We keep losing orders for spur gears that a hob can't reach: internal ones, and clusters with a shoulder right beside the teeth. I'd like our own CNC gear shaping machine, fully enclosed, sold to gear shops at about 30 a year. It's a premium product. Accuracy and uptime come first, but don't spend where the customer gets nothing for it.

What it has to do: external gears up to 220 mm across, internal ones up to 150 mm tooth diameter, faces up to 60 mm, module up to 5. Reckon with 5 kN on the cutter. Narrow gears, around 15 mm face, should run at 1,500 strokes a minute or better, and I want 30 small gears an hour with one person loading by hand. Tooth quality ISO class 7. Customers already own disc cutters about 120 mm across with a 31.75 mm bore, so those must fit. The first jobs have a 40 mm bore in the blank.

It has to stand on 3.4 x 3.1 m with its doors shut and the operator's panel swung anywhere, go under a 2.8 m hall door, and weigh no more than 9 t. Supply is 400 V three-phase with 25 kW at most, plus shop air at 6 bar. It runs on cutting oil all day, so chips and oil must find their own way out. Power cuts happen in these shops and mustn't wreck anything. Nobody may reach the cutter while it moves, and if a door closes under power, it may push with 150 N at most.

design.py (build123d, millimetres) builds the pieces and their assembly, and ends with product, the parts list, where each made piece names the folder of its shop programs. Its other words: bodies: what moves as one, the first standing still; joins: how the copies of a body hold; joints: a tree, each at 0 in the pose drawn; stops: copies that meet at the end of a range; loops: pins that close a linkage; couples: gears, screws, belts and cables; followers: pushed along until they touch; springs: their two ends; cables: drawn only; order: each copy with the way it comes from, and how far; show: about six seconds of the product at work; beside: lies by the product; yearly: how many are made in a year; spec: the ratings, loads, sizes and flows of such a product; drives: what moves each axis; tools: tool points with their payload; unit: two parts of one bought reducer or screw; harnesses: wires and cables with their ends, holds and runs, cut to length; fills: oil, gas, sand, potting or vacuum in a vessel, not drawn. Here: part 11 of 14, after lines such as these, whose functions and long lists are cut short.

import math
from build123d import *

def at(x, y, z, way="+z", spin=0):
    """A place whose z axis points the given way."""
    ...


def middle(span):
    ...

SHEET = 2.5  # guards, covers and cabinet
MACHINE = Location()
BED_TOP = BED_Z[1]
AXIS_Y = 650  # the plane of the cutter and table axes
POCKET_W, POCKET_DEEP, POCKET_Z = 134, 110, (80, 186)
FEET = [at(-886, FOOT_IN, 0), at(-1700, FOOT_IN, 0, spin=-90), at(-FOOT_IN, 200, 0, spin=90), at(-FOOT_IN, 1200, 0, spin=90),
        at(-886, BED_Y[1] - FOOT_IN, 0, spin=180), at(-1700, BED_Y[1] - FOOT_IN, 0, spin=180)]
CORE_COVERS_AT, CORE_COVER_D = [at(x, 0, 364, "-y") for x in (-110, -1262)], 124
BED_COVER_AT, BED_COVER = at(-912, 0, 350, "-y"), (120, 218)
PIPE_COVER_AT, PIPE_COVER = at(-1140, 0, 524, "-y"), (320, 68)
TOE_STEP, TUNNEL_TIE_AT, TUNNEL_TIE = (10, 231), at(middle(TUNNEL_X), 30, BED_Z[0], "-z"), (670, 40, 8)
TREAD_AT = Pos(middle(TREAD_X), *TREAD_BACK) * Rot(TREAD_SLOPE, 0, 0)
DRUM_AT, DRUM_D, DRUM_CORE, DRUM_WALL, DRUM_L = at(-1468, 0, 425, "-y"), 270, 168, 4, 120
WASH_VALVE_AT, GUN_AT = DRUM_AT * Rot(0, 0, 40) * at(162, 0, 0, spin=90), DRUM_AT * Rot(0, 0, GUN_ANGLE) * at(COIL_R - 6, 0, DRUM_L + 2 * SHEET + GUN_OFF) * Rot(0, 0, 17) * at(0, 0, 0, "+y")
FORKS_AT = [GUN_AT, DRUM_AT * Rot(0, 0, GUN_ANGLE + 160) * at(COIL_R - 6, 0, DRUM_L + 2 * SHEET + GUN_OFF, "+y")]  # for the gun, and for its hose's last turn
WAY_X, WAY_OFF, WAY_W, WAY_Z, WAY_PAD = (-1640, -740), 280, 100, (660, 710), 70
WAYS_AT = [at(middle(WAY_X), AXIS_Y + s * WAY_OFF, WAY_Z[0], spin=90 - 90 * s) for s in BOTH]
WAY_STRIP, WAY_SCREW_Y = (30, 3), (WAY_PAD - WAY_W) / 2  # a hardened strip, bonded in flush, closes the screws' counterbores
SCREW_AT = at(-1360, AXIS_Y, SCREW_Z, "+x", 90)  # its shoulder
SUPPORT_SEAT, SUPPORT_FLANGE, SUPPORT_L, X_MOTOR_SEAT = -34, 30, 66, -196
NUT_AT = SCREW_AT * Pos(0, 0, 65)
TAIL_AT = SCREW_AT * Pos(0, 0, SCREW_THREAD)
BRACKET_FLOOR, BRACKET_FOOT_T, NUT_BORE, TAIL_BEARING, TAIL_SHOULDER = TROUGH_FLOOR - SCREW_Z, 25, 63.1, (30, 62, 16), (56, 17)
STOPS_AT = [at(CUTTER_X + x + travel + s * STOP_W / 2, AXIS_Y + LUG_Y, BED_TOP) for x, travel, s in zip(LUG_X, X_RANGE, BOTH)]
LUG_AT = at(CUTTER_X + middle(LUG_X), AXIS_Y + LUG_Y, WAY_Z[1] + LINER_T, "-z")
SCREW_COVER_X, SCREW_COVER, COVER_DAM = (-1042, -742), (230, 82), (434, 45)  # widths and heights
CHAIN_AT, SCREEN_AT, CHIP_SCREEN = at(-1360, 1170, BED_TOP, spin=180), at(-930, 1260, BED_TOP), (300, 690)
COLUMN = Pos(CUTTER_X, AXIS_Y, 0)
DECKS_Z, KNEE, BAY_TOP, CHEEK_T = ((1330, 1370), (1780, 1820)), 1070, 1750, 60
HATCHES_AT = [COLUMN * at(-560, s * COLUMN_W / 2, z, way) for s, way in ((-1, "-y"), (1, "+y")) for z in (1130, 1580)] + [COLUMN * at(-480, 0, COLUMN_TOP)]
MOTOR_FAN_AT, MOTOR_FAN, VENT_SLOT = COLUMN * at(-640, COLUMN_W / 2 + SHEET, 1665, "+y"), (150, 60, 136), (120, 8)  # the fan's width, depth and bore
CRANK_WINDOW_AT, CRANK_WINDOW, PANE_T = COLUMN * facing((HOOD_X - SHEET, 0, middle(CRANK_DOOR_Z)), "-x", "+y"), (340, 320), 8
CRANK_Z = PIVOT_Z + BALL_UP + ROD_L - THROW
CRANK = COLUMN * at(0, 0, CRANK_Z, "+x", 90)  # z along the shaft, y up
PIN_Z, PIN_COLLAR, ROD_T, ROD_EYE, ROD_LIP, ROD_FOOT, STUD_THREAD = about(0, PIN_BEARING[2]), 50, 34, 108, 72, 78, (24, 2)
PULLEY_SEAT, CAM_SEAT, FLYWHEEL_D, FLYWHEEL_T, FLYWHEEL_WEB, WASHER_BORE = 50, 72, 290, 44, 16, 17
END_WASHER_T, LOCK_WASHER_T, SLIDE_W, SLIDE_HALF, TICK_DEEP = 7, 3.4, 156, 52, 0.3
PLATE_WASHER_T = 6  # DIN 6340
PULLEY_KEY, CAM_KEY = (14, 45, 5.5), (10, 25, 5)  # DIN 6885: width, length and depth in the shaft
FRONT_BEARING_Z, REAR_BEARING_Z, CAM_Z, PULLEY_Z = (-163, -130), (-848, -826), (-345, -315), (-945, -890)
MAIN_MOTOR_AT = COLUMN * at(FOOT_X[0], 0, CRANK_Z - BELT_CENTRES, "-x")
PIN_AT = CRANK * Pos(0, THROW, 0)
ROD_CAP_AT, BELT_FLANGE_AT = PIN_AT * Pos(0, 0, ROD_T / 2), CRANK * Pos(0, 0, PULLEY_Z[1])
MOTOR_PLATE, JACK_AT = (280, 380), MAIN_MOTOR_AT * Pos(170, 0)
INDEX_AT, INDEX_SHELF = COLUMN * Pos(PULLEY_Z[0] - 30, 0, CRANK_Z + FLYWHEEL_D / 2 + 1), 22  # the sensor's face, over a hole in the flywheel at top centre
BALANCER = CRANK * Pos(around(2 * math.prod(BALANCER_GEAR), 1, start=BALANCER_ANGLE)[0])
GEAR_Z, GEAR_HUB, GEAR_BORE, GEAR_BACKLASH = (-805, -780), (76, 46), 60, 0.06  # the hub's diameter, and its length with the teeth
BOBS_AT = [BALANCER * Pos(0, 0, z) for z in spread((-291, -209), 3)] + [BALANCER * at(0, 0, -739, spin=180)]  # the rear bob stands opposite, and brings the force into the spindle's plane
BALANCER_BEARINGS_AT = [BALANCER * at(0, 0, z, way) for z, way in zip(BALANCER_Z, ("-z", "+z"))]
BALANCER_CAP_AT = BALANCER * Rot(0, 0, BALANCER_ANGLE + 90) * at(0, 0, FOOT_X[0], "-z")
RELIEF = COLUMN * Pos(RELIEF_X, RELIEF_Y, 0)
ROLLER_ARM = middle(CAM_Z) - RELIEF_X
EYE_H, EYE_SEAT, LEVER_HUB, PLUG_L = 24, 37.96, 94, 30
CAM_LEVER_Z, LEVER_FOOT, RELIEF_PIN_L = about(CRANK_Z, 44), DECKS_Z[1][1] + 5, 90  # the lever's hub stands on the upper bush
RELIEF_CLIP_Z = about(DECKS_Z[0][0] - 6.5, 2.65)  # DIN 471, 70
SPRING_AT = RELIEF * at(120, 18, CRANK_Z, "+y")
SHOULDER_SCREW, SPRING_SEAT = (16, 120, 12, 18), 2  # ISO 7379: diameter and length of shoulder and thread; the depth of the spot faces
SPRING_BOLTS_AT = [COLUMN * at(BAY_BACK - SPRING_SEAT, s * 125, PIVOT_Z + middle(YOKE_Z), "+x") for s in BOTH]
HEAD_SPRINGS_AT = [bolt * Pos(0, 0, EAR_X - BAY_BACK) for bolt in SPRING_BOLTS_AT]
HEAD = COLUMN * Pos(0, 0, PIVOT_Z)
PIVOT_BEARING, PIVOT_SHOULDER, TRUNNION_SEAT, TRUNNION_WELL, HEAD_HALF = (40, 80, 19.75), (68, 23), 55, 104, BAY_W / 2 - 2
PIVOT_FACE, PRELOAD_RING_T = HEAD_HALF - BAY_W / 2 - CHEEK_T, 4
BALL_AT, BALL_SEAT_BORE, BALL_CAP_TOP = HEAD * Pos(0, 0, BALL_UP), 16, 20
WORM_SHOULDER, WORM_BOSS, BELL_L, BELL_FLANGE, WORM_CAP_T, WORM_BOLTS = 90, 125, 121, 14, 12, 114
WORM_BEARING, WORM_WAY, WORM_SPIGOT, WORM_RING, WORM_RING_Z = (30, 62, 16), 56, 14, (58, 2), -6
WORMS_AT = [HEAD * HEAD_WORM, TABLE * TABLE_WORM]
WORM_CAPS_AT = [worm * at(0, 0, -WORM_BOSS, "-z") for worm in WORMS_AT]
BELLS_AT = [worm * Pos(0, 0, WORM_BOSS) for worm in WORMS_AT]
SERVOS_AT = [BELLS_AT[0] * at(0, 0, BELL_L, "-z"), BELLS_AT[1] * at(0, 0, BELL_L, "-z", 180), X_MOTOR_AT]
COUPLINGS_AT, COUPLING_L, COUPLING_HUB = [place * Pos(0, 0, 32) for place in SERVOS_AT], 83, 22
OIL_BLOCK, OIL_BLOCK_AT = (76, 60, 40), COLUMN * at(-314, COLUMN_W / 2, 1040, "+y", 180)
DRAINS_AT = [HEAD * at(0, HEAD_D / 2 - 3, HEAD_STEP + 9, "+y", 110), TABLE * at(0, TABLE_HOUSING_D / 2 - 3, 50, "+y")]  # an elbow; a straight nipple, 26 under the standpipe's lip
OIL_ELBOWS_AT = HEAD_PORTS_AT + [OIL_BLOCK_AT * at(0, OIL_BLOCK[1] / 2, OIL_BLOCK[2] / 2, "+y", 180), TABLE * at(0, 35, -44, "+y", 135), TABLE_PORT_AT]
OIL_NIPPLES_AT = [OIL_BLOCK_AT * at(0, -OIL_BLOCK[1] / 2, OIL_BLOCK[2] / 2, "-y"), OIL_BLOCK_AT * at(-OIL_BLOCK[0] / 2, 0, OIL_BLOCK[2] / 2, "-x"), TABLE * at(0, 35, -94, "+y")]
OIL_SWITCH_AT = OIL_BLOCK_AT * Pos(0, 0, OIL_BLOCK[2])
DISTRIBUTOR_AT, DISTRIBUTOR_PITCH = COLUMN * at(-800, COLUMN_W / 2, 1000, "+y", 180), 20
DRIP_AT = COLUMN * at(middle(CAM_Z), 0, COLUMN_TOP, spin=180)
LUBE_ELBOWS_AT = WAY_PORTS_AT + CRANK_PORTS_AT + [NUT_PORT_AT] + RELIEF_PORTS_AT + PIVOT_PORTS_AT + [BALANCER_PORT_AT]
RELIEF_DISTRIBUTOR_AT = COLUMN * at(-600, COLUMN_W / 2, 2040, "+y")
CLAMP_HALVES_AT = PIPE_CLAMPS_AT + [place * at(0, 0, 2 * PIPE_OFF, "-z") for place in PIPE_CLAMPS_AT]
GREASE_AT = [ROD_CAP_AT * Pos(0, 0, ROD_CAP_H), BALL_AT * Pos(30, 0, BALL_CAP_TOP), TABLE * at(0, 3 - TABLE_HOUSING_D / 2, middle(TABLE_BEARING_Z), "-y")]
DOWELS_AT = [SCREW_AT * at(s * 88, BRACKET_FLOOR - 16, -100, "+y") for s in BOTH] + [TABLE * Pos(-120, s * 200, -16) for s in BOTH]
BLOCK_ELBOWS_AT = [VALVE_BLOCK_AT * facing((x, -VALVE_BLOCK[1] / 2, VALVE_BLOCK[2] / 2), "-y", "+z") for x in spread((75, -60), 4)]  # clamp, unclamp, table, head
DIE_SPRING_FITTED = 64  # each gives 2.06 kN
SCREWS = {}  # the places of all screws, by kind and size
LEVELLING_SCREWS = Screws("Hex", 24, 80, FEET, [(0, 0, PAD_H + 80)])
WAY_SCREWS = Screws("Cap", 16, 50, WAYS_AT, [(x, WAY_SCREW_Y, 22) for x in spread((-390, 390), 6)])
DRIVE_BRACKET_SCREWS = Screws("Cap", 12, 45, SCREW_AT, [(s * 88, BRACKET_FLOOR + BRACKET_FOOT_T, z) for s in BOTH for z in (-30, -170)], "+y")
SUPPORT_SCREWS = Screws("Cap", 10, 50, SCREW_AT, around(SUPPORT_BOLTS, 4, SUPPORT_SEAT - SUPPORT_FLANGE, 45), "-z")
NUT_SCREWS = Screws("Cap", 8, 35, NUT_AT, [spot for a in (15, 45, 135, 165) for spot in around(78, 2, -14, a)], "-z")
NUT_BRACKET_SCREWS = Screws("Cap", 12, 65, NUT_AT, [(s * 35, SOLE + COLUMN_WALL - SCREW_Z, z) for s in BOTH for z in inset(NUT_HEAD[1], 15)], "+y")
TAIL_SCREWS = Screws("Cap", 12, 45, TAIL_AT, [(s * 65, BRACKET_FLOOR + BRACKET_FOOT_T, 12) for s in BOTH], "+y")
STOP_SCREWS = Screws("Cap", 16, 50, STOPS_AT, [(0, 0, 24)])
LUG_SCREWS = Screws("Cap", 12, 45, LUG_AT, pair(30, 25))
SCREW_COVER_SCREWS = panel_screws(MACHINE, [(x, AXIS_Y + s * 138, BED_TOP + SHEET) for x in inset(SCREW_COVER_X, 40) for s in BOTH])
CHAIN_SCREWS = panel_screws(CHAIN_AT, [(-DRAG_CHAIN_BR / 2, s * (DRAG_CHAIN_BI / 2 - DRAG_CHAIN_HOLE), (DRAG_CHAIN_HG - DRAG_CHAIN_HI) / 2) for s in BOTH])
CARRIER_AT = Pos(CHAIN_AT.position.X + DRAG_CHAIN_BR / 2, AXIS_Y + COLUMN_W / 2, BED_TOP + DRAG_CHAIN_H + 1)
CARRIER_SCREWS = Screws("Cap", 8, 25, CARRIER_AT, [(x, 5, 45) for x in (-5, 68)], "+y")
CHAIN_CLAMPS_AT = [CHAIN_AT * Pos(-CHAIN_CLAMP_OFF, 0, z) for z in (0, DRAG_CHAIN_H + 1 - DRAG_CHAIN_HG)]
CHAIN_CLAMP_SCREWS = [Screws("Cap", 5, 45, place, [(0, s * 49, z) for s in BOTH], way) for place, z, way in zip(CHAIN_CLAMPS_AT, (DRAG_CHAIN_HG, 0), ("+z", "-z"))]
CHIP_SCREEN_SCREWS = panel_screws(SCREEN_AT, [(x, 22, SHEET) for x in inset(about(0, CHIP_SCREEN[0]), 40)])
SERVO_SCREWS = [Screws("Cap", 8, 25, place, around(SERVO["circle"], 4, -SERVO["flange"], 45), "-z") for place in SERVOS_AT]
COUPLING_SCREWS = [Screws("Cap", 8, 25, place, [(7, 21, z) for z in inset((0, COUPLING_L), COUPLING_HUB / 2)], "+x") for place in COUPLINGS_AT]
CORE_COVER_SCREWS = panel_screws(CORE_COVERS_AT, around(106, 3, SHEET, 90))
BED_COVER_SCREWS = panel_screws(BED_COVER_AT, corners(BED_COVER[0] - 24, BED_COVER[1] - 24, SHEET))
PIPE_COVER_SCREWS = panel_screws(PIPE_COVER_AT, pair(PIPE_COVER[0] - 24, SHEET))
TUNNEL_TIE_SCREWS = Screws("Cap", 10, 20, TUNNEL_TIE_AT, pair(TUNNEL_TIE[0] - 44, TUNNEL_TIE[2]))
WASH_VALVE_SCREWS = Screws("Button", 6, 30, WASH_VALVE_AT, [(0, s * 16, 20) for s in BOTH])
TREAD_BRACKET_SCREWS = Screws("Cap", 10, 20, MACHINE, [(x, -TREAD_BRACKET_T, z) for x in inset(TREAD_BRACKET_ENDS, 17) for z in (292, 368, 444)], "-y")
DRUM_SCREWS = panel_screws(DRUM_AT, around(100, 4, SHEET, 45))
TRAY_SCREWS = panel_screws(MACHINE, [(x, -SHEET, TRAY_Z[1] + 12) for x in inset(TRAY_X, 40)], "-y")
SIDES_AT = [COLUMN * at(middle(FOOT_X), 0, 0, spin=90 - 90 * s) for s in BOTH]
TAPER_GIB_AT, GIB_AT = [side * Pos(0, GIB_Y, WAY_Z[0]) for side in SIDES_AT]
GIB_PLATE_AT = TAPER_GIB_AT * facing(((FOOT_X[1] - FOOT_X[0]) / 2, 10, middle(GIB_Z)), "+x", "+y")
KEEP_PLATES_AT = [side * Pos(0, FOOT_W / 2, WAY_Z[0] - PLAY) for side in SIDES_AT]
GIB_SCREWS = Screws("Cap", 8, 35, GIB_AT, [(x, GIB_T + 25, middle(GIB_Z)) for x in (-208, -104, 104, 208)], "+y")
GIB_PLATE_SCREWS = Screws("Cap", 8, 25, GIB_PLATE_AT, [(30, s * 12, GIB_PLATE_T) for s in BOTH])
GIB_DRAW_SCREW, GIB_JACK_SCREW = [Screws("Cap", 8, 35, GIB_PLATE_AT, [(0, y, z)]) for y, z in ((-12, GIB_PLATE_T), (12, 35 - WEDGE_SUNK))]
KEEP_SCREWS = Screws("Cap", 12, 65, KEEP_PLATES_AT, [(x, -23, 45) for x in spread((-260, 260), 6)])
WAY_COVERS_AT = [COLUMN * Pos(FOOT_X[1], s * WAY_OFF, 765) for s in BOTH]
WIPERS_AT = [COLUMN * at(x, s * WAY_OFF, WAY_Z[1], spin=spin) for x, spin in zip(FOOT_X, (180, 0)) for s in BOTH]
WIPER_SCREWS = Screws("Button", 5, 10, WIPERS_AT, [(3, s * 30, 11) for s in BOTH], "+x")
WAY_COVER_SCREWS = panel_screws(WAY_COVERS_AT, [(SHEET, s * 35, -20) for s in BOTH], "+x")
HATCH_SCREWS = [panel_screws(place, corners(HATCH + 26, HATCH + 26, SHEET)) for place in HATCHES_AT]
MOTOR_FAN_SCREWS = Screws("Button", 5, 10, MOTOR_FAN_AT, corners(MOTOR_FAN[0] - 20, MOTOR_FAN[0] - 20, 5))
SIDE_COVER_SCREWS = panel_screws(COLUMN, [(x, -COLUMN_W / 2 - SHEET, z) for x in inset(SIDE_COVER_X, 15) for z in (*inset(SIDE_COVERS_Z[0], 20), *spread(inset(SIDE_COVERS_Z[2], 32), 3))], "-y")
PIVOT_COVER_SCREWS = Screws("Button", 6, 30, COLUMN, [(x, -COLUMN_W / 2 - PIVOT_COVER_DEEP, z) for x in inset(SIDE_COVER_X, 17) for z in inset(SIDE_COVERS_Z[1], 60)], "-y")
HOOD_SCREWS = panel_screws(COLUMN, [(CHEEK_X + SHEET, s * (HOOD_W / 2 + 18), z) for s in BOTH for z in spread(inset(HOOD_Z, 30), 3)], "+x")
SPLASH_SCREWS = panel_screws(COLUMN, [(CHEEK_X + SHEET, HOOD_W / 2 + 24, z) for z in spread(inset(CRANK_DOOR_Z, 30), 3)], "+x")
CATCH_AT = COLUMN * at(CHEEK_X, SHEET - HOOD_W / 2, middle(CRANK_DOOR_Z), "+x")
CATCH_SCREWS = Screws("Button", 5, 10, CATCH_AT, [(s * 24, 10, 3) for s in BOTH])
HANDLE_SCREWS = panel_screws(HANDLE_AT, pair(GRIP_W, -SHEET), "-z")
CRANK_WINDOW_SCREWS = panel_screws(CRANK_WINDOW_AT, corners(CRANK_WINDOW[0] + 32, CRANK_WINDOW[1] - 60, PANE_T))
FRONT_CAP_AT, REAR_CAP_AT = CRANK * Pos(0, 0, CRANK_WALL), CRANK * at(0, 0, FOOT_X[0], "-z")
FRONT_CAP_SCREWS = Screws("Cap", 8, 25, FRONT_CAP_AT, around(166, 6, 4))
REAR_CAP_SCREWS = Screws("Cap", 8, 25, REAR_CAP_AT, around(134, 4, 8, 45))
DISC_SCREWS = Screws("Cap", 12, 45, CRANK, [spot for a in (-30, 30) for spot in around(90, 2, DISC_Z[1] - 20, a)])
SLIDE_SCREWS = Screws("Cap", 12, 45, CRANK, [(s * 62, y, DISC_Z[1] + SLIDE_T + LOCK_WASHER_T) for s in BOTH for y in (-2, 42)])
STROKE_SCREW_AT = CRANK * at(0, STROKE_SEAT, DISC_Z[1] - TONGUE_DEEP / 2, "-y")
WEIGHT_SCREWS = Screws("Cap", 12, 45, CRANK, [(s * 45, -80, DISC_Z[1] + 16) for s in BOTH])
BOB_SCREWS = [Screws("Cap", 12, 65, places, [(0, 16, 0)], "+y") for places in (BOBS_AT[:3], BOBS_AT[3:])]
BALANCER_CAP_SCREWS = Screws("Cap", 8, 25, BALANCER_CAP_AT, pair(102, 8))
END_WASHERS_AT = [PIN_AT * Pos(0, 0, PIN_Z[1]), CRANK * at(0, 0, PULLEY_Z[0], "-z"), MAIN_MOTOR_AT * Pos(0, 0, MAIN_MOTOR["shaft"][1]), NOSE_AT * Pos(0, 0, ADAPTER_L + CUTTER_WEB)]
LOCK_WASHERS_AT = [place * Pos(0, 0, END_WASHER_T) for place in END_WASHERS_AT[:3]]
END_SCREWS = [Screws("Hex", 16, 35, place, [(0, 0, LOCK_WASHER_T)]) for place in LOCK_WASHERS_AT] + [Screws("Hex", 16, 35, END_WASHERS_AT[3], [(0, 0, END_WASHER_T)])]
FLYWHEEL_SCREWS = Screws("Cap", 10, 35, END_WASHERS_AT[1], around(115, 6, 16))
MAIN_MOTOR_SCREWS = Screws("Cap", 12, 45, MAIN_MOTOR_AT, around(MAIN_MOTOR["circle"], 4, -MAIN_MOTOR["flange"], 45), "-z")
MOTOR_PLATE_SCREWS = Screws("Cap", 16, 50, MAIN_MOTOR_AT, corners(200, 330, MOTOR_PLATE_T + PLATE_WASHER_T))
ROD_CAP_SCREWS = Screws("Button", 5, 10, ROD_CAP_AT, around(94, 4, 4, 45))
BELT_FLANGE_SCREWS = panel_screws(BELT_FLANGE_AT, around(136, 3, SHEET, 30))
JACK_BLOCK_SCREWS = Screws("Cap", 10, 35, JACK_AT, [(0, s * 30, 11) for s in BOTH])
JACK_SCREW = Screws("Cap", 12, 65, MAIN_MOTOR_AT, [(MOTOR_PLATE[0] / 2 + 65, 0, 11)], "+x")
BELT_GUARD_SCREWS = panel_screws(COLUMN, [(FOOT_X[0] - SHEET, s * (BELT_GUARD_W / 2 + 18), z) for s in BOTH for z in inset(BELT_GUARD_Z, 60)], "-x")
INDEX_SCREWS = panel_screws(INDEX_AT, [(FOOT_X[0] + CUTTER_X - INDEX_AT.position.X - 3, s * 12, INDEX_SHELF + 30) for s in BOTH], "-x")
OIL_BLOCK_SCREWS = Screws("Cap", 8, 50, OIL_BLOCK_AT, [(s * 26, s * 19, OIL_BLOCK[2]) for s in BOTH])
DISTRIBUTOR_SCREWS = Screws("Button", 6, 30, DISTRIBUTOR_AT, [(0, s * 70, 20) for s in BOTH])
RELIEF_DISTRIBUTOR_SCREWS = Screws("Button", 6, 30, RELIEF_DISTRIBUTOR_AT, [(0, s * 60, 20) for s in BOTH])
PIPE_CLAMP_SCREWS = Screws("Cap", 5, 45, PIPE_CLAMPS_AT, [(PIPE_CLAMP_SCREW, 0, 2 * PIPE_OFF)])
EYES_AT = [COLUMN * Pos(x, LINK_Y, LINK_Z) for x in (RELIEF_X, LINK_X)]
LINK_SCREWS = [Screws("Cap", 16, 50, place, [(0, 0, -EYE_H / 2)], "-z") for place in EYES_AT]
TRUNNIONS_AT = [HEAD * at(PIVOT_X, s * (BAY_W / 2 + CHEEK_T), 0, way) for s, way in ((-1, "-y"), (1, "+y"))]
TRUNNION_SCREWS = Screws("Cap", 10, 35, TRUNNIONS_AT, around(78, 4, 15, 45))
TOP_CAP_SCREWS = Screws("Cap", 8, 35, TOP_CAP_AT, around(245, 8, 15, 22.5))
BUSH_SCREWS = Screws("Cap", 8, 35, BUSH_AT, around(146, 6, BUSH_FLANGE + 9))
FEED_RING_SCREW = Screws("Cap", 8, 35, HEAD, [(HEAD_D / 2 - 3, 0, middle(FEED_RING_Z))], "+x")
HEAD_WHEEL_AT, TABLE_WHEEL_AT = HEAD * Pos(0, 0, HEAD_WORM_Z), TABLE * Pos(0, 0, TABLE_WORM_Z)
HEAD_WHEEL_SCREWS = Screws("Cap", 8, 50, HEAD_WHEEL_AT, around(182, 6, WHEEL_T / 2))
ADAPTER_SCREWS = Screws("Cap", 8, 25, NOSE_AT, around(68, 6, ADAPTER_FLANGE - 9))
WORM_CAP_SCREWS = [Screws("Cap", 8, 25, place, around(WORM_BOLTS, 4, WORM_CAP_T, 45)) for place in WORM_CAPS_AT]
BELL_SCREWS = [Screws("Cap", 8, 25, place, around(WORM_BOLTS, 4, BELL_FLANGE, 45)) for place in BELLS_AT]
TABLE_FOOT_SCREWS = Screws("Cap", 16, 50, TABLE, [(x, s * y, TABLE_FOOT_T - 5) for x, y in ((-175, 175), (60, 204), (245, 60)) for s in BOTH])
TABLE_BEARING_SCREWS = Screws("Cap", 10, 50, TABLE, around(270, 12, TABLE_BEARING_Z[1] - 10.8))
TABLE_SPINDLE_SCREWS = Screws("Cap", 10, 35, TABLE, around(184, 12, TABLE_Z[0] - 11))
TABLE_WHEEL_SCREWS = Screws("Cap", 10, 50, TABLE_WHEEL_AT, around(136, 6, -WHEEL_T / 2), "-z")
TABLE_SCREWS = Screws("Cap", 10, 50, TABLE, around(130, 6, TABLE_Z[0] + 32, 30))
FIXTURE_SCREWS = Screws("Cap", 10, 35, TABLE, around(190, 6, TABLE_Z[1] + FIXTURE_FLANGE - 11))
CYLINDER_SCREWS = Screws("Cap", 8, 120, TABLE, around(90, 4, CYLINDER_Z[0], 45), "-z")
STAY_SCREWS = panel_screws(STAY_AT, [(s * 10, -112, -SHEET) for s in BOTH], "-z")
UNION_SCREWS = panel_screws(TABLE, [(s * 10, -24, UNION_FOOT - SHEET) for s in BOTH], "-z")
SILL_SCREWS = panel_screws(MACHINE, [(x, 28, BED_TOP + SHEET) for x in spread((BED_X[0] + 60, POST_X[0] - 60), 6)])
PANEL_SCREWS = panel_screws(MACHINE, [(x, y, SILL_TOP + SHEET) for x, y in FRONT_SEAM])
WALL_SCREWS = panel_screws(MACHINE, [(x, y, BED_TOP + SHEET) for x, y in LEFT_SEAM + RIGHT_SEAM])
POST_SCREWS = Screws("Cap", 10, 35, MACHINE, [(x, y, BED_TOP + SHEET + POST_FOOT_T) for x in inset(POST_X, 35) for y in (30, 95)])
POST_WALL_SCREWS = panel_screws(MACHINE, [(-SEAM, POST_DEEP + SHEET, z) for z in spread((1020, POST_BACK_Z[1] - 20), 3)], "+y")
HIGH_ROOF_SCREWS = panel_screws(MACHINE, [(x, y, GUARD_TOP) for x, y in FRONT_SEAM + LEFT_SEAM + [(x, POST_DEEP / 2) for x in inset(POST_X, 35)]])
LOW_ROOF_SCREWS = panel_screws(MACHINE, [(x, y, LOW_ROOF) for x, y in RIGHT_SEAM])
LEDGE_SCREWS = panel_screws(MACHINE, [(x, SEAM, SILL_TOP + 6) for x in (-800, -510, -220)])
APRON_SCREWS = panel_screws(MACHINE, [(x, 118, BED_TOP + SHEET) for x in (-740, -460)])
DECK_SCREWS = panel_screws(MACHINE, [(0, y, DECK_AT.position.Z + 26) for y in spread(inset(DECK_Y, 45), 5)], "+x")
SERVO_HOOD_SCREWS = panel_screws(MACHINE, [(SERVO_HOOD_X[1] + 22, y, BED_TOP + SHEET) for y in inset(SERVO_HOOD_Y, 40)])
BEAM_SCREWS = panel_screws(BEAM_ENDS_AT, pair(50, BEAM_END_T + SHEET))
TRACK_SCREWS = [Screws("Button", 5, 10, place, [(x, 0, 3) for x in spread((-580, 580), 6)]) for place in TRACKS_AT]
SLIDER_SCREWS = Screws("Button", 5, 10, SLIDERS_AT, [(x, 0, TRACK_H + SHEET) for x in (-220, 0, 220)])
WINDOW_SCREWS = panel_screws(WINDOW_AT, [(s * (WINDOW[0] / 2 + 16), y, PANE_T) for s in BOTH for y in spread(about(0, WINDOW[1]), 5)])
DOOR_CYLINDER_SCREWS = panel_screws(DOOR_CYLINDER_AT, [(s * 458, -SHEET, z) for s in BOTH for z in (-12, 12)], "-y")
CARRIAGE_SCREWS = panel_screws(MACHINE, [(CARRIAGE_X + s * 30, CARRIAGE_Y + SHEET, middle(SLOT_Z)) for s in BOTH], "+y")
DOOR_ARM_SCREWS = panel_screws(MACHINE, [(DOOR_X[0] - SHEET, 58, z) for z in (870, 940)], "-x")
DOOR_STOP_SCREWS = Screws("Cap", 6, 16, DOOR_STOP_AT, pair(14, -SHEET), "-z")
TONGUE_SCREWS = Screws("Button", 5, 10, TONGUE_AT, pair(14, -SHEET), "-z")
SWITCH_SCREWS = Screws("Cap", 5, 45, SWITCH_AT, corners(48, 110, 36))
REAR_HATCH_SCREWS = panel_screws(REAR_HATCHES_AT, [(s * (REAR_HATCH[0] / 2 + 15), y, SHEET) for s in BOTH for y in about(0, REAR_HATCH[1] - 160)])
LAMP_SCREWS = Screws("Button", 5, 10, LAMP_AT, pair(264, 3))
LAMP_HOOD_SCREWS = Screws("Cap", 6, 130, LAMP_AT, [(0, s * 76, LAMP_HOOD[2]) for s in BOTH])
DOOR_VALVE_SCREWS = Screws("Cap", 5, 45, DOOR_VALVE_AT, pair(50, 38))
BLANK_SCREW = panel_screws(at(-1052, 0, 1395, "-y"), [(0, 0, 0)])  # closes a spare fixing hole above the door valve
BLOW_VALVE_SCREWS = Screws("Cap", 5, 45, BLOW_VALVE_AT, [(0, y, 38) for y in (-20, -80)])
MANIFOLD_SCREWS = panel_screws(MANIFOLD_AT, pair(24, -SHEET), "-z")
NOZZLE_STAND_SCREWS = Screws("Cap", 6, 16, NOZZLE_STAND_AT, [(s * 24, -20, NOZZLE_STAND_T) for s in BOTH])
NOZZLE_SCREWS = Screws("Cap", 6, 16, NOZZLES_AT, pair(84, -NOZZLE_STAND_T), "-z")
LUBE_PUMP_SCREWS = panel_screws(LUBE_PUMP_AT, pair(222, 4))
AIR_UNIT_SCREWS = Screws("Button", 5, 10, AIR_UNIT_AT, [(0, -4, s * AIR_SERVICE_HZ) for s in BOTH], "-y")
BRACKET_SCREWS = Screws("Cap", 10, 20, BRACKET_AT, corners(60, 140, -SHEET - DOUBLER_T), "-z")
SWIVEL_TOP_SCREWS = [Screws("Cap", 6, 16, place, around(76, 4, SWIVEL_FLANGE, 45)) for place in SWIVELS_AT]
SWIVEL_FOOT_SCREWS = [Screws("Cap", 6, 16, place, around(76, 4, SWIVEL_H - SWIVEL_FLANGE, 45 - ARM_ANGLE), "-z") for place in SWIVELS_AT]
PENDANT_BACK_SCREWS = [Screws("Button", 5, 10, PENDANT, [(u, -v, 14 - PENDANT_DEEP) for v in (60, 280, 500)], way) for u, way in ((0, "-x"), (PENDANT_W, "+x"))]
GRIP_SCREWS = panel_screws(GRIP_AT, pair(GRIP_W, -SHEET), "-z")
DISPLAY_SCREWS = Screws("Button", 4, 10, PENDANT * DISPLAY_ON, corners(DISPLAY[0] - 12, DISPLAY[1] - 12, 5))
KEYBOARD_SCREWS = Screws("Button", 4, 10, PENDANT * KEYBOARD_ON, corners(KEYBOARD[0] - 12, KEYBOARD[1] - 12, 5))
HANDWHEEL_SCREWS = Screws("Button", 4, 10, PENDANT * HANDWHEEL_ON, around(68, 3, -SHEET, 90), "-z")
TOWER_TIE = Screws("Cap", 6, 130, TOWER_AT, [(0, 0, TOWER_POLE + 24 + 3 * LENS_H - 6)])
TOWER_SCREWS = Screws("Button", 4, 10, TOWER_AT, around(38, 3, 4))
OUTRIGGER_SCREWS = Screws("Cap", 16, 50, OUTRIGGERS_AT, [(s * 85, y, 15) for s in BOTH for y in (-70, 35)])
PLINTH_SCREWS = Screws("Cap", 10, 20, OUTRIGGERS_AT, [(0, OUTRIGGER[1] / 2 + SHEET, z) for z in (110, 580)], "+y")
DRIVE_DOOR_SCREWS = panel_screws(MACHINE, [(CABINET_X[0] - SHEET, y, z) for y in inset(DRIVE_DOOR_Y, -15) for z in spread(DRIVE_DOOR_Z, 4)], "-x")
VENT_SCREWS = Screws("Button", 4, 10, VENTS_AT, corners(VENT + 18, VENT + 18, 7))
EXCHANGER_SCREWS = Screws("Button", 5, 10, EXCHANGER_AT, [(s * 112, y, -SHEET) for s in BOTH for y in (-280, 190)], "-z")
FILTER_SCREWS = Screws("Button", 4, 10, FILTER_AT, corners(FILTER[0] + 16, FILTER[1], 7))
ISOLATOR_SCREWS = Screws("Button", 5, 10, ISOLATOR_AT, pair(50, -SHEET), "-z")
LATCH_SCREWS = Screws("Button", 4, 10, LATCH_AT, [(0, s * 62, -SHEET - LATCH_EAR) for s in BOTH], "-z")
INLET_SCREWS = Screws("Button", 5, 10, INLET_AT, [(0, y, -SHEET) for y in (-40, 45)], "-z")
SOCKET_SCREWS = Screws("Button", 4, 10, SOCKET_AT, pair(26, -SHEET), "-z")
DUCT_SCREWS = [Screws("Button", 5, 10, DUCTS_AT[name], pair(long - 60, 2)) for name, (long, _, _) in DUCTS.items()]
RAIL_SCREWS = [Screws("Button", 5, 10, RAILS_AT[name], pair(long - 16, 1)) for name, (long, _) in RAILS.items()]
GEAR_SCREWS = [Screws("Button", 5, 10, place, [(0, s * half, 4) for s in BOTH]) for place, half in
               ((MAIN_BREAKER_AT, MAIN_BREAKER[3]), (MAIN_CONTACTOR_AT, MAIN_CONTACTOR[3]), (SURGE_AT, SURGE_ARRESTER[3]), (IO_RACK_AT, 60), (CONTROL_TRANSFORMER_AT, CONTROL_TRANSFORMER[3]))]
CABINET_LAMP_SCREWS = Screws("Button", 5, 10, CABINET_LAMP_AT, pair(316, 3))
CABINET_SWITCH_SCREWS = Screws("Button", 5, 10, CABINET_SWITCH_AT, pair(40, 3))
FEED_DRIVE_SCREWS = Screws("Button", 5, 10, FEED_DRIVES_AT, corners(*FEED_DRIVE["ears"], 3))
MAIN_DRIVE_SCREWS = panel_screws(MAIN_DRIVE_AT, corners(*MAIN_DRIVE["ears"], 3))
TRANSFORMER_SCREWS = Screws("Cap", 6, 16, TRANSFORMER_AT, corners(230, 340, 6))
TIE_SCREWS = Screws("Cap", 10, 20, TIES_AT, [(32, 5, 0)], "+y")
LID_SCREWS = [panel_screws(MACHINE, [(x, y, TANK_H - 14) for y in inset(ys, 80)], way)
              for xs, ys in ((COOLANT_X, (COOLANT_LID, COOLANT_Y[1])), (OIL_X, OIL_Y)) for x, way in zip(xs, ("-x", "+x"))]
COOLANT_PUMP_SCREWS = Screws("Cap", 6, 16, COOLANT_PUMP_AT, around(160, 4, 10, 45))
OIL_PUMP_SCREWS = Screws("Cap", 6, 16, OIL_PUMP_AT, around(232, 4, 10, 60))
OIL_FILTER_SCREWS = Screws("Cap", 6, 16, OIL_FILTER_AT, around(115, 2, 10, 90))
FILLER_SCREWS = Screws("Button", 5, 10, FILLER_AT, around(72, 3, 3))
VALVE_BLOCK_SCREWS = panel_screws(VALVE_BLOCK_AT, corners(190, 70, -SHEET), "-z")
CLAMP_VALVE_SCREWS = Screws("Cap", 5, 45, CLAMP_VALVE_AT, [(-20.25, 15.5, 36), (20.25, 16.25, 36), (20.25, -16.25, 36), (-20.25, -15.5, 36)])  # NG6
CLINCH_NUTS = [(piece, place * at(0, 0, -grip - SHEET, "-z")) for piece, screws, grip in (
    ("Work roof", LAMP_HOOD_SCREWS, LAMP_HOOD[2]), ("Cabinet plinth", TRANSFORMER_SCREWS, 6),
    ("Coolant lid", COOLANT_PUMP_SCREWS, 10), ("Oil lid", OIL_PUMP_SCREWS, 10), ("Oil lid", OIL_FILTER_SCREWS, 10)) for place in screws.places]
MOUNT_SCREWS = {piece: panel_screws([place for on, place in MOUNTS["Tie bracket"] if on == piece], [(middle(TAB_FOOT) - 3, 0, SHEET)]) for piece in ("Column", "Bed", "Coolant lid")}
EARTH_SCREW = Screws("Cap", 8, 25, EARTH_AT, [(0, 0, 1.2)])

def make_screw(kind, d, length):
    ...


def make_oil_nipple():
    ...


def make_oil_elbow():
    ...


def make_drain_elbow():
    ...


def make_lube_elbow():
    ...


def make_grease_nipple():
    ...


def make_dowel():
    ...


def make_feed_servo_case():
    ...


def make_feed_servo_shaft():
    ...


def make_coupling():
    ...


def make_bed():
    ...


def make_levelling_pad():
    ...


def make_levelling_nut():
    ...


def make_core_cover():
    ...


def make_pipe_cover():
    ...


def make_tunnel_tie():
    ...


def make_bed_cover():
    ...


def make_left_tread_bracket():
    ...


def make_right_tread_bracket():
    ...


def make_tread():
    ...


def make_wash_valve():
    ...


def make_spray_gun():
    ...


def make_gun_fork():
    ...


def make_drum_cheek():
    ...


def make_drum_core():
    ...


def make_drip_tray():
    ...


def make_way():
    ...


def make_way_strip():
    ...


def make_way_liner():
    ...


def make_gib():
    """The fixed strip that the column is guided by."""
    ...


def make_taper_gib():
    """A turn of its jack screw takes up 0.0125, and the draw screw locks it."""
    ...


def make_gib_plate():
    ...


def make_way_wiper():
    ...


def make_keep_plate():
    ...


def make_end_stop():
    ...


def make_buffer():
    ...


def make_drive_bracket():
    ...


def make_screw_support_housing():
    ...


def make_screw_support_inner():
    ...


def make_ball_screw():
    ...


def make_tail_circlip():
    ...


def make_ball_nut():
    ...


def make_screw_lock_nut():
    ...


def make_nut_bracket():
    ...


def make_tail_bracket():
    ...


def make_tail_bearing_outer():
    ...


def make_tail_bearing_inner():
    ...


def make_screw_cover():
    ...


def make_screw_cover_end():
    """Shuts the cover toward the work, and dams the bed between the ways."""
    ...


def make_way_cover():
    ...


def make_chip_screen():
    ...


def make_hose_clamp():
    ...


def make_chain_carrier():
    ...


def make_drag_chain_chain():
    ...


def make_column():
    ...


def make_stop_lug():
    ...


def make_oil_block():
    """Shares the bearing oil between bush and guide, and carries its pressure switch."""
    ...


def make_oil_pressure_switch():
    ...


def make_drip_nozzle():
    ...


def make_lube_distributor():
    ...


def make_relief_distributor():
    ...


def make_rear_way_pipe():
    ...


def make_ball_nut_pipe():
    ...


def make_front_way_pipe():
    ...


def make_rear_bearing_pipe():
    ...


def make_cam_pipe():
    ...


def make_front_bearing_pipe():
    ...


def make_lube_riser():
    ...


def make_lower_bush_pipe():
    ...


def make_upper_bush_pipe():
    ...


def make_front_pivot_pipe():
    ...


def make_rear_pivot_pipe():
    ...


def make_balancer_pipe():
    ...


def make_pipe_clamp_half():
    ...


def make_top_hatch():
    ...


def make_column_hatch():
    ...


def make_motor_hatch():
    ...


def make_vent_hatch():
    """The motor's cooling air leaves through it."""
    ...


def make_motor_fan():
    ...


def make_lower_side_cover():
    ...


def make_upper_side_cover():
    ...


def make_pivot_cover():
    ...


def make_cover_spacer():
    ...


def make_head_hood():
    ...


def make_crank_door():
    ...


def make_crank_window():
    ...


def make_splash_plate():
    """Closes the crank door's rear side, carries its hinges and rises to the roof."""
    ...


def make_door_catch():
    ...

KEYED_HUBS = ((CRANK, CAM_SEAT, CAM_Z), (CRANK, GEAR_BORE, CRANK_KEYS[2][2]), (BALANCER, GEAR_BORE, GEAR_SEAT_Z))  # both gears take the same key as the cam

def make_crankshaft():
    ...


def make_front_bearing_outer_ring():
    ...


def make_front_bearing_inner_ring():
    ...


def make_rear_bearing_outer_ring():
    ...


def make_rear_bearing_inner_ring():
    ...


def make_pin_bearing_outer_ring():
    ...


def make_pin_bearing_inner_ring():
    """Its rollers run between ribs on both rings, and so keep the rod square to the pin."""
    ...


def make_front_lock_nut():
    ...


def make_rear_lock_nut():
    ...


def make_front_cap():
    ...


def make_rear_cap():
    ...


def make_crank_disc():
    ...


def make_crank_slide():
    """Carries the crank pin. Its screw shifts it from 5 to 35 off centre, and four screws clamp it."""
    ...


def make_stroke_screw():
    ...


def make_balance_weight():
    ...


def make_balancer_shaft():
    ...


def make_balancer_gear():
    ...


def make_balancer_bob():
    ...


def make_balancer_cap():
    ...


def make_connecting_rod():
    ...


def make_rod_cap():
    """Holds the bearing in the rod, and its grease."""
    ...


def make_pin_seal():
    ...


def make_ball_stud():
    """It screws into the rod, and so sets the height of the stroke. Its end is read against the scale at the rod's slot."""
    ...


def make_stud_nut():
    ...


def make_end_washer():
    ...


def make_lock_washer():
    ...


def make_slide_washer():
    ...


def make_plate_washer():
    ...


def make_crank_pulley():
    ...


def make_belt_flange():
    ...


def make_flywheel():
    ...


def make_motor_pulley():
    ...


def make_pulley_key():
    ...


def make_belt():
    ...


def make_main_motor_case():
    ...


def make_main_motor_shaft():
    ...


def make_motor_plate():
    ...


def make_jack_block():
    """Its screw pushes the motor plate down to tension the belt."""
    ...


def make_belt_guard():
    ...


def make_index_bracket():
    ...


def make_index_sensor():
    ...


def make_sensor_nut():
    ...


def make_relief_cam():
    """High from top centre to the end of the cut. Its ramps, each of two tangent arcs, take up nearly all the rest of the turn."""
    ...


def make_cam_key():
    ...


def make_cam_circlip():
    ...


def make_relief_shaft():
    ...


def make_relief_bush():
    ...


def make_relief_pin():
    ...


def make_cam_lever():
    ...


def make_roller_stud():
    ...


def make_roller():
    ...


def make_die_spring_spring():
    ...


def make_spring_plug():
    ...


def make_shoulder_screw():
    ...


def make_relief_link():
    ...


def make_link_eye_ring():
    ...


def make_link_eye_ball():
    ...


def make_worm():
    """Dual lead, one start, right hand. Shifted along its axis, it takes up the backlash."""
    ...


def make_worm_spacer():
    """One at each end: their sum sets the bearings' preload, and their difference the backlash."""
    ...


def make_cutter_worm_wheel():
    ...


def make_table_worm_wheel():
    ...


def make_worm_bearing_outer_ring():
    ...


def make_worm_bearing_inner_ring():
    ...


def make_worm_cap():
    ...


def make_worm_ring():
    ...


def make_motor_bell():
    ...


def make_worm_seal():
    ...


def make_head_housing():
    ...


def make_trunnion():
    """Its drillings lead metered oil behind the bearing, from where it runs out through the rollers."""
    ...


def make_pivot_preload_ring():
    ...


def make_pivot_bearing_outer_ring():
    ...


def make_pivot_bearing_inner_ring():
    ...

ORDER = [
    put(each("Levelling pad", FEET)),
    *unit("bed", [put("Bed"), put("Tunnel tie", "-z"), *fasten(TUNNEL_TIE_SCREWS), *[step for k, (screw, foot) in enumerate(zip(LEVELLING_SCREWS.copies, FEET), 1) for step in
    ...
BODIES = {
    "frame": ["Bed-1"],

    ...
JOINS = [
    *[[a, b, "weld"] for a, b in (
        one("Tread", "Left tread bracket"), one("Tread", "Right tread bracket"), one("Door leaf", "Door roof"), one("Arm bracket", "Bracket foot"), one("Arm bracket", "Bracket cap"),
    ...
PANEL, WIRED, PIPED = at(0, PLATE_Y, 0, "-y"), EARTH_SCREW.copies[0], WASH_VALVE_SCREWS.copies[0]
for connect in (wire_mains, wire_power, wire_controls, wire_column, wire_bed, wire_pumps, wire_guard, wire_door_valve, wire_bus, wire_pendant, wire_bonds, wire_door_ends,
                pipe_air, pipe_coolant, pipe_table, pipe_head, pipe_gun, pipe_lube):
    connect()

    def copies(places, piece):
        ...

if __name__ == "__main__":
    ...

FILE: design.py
    def screws(*size):
        return copies(SCREWS[size], make_screw(*size))

    assembly = Compound(children=[
        *copies(SERVOS_AT, make_feed_servo_case()),  # Feed servo case
        *copies(SERVOS_AT, make_feed_servo_shaft()),  # Feed servo shaft
        *copies(COUPLINGS_AT, make_coupling()),  # Coupling
        MACHINE * make_bed(),  # Bed-1
        *copies(FEET, make_levelling_pad()),  # Levelling pad
        *copies([foot * Pos(0, 0, POCKET_Z[0]) for foot in FEET], make_levelling_nut()),  # Levelling nut
        *copies(DOWELS_AT, make_dowel()),  # Dowel
        *copies(CORE_COVERS_AT, make_core_cover()),  # Core cover
        BED_COVER_AT * make_bed_cover(),  # Bed cover-1
        PIPE_COVER_AT * make_pipe_cover(),  # Pipe cover-1
        TUNNEL_TIE_AT * make_tunnel_tie(),  # Tunnel tie-1
        MACHINE * make_left_tread_bracket(),  # Left tread bracket-1
        MACHINE * make_right_tread_bracket(),  # Right tread bracket-1
        TREAD_AT * make_tread(),  # Tread-1
        *copies([DRUM_AT, DRUM_AT * Pos(0, 0, SHEET + DRUM_L)], make_drum_cheek()),  # Drum cheek
        DRUM_AT * Pos(0, 0, SHEET) * make_drum_core(),  # Drum core-1
        *copies(FORKS_AT, make_gun_fork()),  # Gun fork
        GUN_AT * make_spray_gun(),  # Spray gun-1
        WASH_VALVE_AT * make_wash_valve(),  # Wash valve-1
        MACHINE * make_drip_tray(),  # Drip tray-1
        *copies(WAYS_AT, make_way()),  # Way
        *copies([way * Pos(0, WAY_SCREW_Y, WAY_Z[1] - WAY_Z[0]) for way in WAYS_AT], make_way_strip()),  # Way strip
        *copies([side * Pos(0, WAY_OFF, WAY_Z[1]) for side in SIDES_AT], make_way_liner()),  # Way liner
        GIB_AT * make_gib(),  # Gib-1
        TAPER_GIB_AT * make_taper_gib(),  # Taper gib-1
        GIB_PLATE_AT * make_gib_plate(),  # Gib plate-1
        *copies(WIPERS_AT, make_way_wiper()),  # Way wiper
        *copies(KEEP_PLATES_AT, make_keep_plate()),  # Keep plate
        *copies(STOPS_AT, make_end_stop()),  # End stop
        *copies(STOPS_AT, make_buffer()),  # Buffer
        LUG_AT * make_stop_lug(),  # Stop lug-1
        SCREW_AT * make_drive_bracket(),  # Drive bracket-1
        SCREW_AT * make_screw_support_housing(),  # Screw support housing-1
        SCREW_AT * make_screw_support_inner(),  # Screw support inner-1
        SCREW_AT * make_ball_screw(),  # Ball screw-1
        NUT_AT * make_ball_nut(),  # Ball nut-1
        SCREW_AT * at(0, 0, -SUPPORT_L, "-z") * make_screw_lock_nut(),  # Screw lock nut-1
        NUT_AT * make_nut_bracket(),  # Nut bracket-1
        TAIL_AT * make_tail_bracket(),  # Tail bracket-1
        TAIL_AT * make_tail_bearing_outer(),  # Tail bearing outer-1
        TAIL_AT * make_tail_bearing_inner(),  # Tail bearing inner-1
        TAIL_AT * Pos(0, 0, TAIL_BEARING[2]) * make_tail_circlip(),  # Tail circlip-1
        Pos(0, AXIS_Y, BED_TOP) * make_screw_cover(),  # Screw cover-1
        Pos(SCREW_COVER_X[1], AXIS_Y, BED_TOP) * make_screw_cover_end(),  # Screw cover end-1
        *copies(WAY_COVERS_AT, make_way_cover()),  # Way cover
        SCREEN_AT * make_chip_screen(),  # Chip screen-1
        CARRIER_AT * make_chain_carrier(),  # Chain carrier-1
        CHAIN_AT * make_drag_chain_chain(),  # Drag chain-1
        *copies(CHAIN_CLAMPS_AT, make_hose_clamp()),  # Hose clamp
        COLUMN * make_column(),  # Column-1
        OIL_BLOCK_AT * make_oil_block(),  # Oil block-1
        OIL_SWITCH_AT * make_oil_pressure_switch(),  # Oil pressure switch-1
        DISTRIBUTOR_AT * make_lube_distributor(),  # Lube distributor-1
        DRIP_AT * make_drip_nozzle(),  # Drip nozzle-1
        COLUMN * make_rear_way_pipe(),  # Rear way pipe-1
        COLUMN * make_ball_nut_pipe(),  # Ball nut pipe-1
        COLUMN * make_front_way_pipe(),  # Front way pipe-1
        COLUMN * make_rear_bearing_pipe(),  # Rear bearing pipe-1
        COLUMN * make_cam_pipe(),  # Cam pipe-1
        COLUMN * make_front_bearing_pipe(),  # Front bearing pipe-1
        RELIEF_DISTRIBUTOR_AT * make_relief_distributor(),  # Relief distributor-1
        COLUMN * make_lube_riser(),  # Lube riser-1
        COLUMN * make_lower_bush_pipe(),  # Lower bush pipe-1
        COLUMN * make_upper_bush_pipe(),  # Upper bush pipe-1
        COLUMN * make_front_pivot_pipe(),  # Front pivot pipe-1
        COLUMN * make_rear_pivot_pipe(),  # Rear pivot pipe-1
        COLUMN * make_balancer_pipe(),  # Balancer pipe-1
        *copies(CLAMP_HALVES_AT, make_pipe_clamp_half()),  # Pipe clamp half
        *copies(OIL_NIPPLES_AT, make_oil_nipple()),  # Oil nipple
        *copies(OIL_ELBOWS_AT + BLOCK_ELBOWS_AT, make_oil_elbow()),  # Oil elbow
        DRAINS_AT[0] * make_drain_elbow(),  # Drain elbow-1
        *copies(LUBE_ELBOWS_AT, make_lube_elbow()),  # Lube elbow
        *copies(GREASE_AT, make_grease_nipple()),  # Grease nipple
        *copies(HATCHES_AT[:3:2], make_column_hatch()),  # Column hatch
        HATCHES_AT[1] * make_vent_hatch(),  # Vent hatch-1
        MOTOR_FAN_AT * make_motor_fan(),  # Motor fan-1
        HATCHES_AT[3] * make_motor_hatch(),  # Motor hatch-1
        HATCHES_AT[4] * make_top_hatch(),  # Top hatch-1
        COLUMN * make_lower_side_cover(),  # Lower side cover-1
        COLUMN * make_upper_side_cover(),  # Upper side cover-1
        COLUMN * make_pivot_cover(),  # Pivot cover-1
        *copies(PIVOT_COVER_SCREWS.places, make_cover_spacer()),  # Cover spacer
        COLUMN * make_head_hood(),  # Head hood-1
        COLUMN * make_crank_door(),  # Crank door-1
        CRANK_WINDOW_AT * make_crank_window(),  # Crank window-1
        COLUMN * make_splash_plate(),  # Splash plate-1
        CATCH_AT * make_door_catch(),  # Door catch-1
        CRANK * make_crankshaft(),  # Crankshaft-1
        CRANK * Pos(0, 0, FRONT_BEARING_Z[0]) * make_front_bearing_outer_ring(),  # Front bearing outer-1
        CRANK * Pos(0, 0, FRONT_BEARING_Z[0]) * make_front_bearing_inner_ring(),  # Front bearing inner-1
        CRANK * Pos(0, 0, REAR_BEARING_Z[0]) * make_rear_bearing_outer_ring(),  # Rear bearing outer-1
        CRANK * Pos(0, 0, REAR_BEARING_Z[0]) * make_rear_bearing_inner_ring(),  # Rear bearing inner-1
        *copies([PIN_AT * Pos(0, 0, PIN_Z[0]), *BALANCER_BEARINGS_AT], make_pin_bearing_outer_ring()),  # Pin bearing outer
        *copies([PIN_AT * Pos(0, 0, PIN_Z[0]), *BALANCER_BEARINGS_AT], make_pin_bearing_inner_ring()),  # Pin bearing inner
        CRANK * at(0, 0, FRONT_BEARING_Z[0], "-z") * make_front_lock_nut(),  # Front lock nut-1
        CRANK * at(0, 0, REAR_BEARING_Z[0], "-z") * make_rear_lock_nut(),  # Rear lock nut-1
        FRONT_CAP_AT * make_front_cap(),  # Front cap-1
        REAR_CAP_AT * make_rear_cap(),  # Rear cap-1
        CRANK * make_crank_disc(),  # Crank disc-1
        PIN_AT * make_crank_slide(),  # Crank slide-1
        STROKE_SCREW_AT * make_stroke_screw(),  # Stroke screw-1
        CRANK * make_balance_weight(),  # Balance weight-1
        BALANCER * make_balancer_shaft(),  # Balancer shaft-1
        *copies([CRANK * at(0, 0, GEAR_Z[1], "-z", 180), BALANCER * Pos(0, 0, GEAR_Z[0])], make_balancer_gear()),  # Balancer gear
        *copies(BOBS_AT, make_balancer_bob()),  # Balancer bob
        BALANCER_CAP_AT * make_balancer_cap(),  # Balancer cap-1
        PIN_AT * make_connecting_rod(),  # Connecting rod-1
        BALL_AT * make_ball_stud(),  # Ball stud-1
        BALL_AT * at(0, 0, ROD_FOOT, "-z") * make_stud_nut(),  # Stud nut-1
        ROD_CAP_AT * make_rod_cap(),  # Rod cap-1
        PIN_AT * Pos(0, 0, -ROD_T / 2) * make_pin_seal(),  # Pin seal-1

        *copies(END_WASHERS_AT, make_end_washer()),  # End washer
        *copies(LOCK_WASHERS_AT, make_lock_washer()),  # Lock washer
        *copies([place * Pos(0, 0, -LOCK_WASHER_T) for place in SLIDE_SCREWS.places], make_slide_washer()),  # Slide washer
        *copies([place * Pos(0, 0, -PLATE_WASHER_T) for place in MOTOR_PLATE_SCREWS.places + [bolt * Pos(0, 0, SHOULDER_SCREW[1]) for bolt in SPRING_BOLTS_AT]], make_plate_washer()),  # Plate washer
        CRANK * make_crank_pulley(),  # Crank pulley-1
        END_WASHERS_AT[1] * make_flywheel(),  # Flywheel-1
        MAIN_MOTOR_AT * make_motor_pulley(),  # Motor pulley-1
        CRANK * Pos(0, PULLEY_SEAT / 2 - 5.5, middle(PULLEY_Z)) * make_pulley_key(),  # Pulley key-1
        CRANK * Pos(0, 0, middle(PULLEY_Z)) * make_belt(),  # Belt-1
        MAIN_MOTOR_AT * make_main_motor_case(),  # Main motor case-1
        MAIN_MOTOR_AT * make_main_motor_shaft(),  # Main motor shaft-1
        MAIN_MOTOR_AT * make_motor_plate(),  # Motor plate-1
        JACK_AT * make_jack_block(),  # Jack block-1
        BELT_FLANGE_AT * make_belt_flange(),  # Belt flange-1
        COLUMN * make_belt_guard(),  # Belt guard-1
        INDEX_AT * make_index_bracket(),  # Index bracket-1
        INDEX_AT * make_index_sensor(),  # Index sensor-1
        *copies([INDEX_AT * at(0, 0, INDEX_SHELF, "-z"), INDEX_AT * Pos(0, 0, INDEX_SHELF + 3)], make_sensor_nut()),  # Sensor nut
        CRANK * Pos(0, 0, CAM_Z[0]) * make_relief_cam(),  # Relief cam-1
        *copies([shaft * Pos(0, d / 2 - CAM_KEY[2], middle(zs)) for shaft, d, zs in KEYED_HUBS], make_cam_key()),  # Cam key
        *copies([CRANK * at(0, 0, CAM_Z[0], "-z"), RELIEF * Pos(0, 0, RELIEF_CLIP_Z[0])], make_cam_circlip()),  # Cam circlip
        RELIEF * make_relief_shaft(),  # Relief shaft-1
        *copies([RELIEF * at(0, 0, DECKS_Z[0][0], "-z"), RELIEF * at(0, 0, DECKS_Z[1][1])], make_relief_bush()),  # Relief bush
        RELIEF * at(0, -RELIEF_PIN_L / 2, CRANK_Z, "+y") * make_relief_pin(),  # Relief pin-1
        RELIEF * make_cam_lever(),  # Cam lever-1
        RELIEF * at(ROLLER_ARM, 0, CRANK_Z, "+x") * make_roller_stud(),  # Roller stud-1
        RELIEF * at(ROLLER_ARM, 0, CRANK_Z, "+x") * make_roller(),  # Roller-1
        *copies([SPRING_AT, *HEAD_SPRINGS_AT], make_die_spring_spring()),  # Relief spring
        *copies([SPRING_AT * Pos(0, 0, DIE_SPRING_FITTED + k * PLUG_L) for k in (0, 1)], make_spring_plug()),  # Spring plug
        *copies(SPRING_BOLTS_AT, make_shoulder_screw()),  # Shoulder screw
        EYES_AT[0] * make_relief_link(),  # Relief link-1
        *copies(EYES_AT, make_link_eye_ring()),  # Link eye ring
        *copies(EYES_AT, make_link_eye_ball()),  # Link eye ball
        *copies(WORMS_AT, make_worm()),  # Worm
        HEAD_WHEEL_AT * make_cutter_worm_wheel(),  # Cutter worm wheel-1
        TABLE_WHEEL_AT * make_table_worm_wheel(),  # Table worm wheel-1
        *copies([worm * at(0, 0, s * (WORM_SHOULDER + WORM_BEARING[2]), way) for worm in WORMS_AT for s, way in ((-1, "+z"), (1, "-z"))], make_worm_bearing_outer_ring()),  # Worm bearing outer
        *copies([worm * at(0, 0, s * (WORM_SHOULDER + WORM_BEARING[2]), way) for worm in WORMS_AT for s, way in ((-1, "+z"), (1, "-z"))], make_worm_bearing_inner_ring()),  # Worm bearing inner
        *copies([worm * at(0, 0, s * (WORM_BOSS - WORM_SPIGOT), way) for worm in WORMS_AT for s, way in ((-1, "+z"), (1, "-z"))], make_worm_spacer()),  # Worm spacer
        *copies(WORM_CAPS_AT, make_worm_cap()),  # Worm cap
        *copies([place * Pos(0, 0, WORM_RING_Z) for place in WORM_CAPS_AT + BELLS_AT], make_worm_ring()),  # Worm ring
        *copies(BELLS_AT, make_motor_bell()),  # Motor bell
        *copies([bell * at(0, 0, -2, "-z") for bell in BELLS_AT], make_worm_seal()),  # Worm seal
        HEAD * make_head_housing(),  # Head housing-1
        *copies(TRUNNIONS_AT, make_trunnion()),  # Trunnion
        *copies([place * Pos(0, 0, PIVOT_FACE) for place in TRUNNIONS_AT], make_pivot_preload_ring()),  # Pivot preload ring
        *copies([place * Pos(0, 0, PIVOT_FACE - PIVOT_BEARING[2]) for place in TRUNNIONS_AT], make_pivot_bearing_outer_ring()),  # Pivot bearing outer
        *copies([place * Pos(0, 0, PIVOT_FACE - PIVOT_BEARING[2]) for place in TRUNNIONS_AT], make_pivot_bearing_inner_ring()),  # Pivot bearing inner
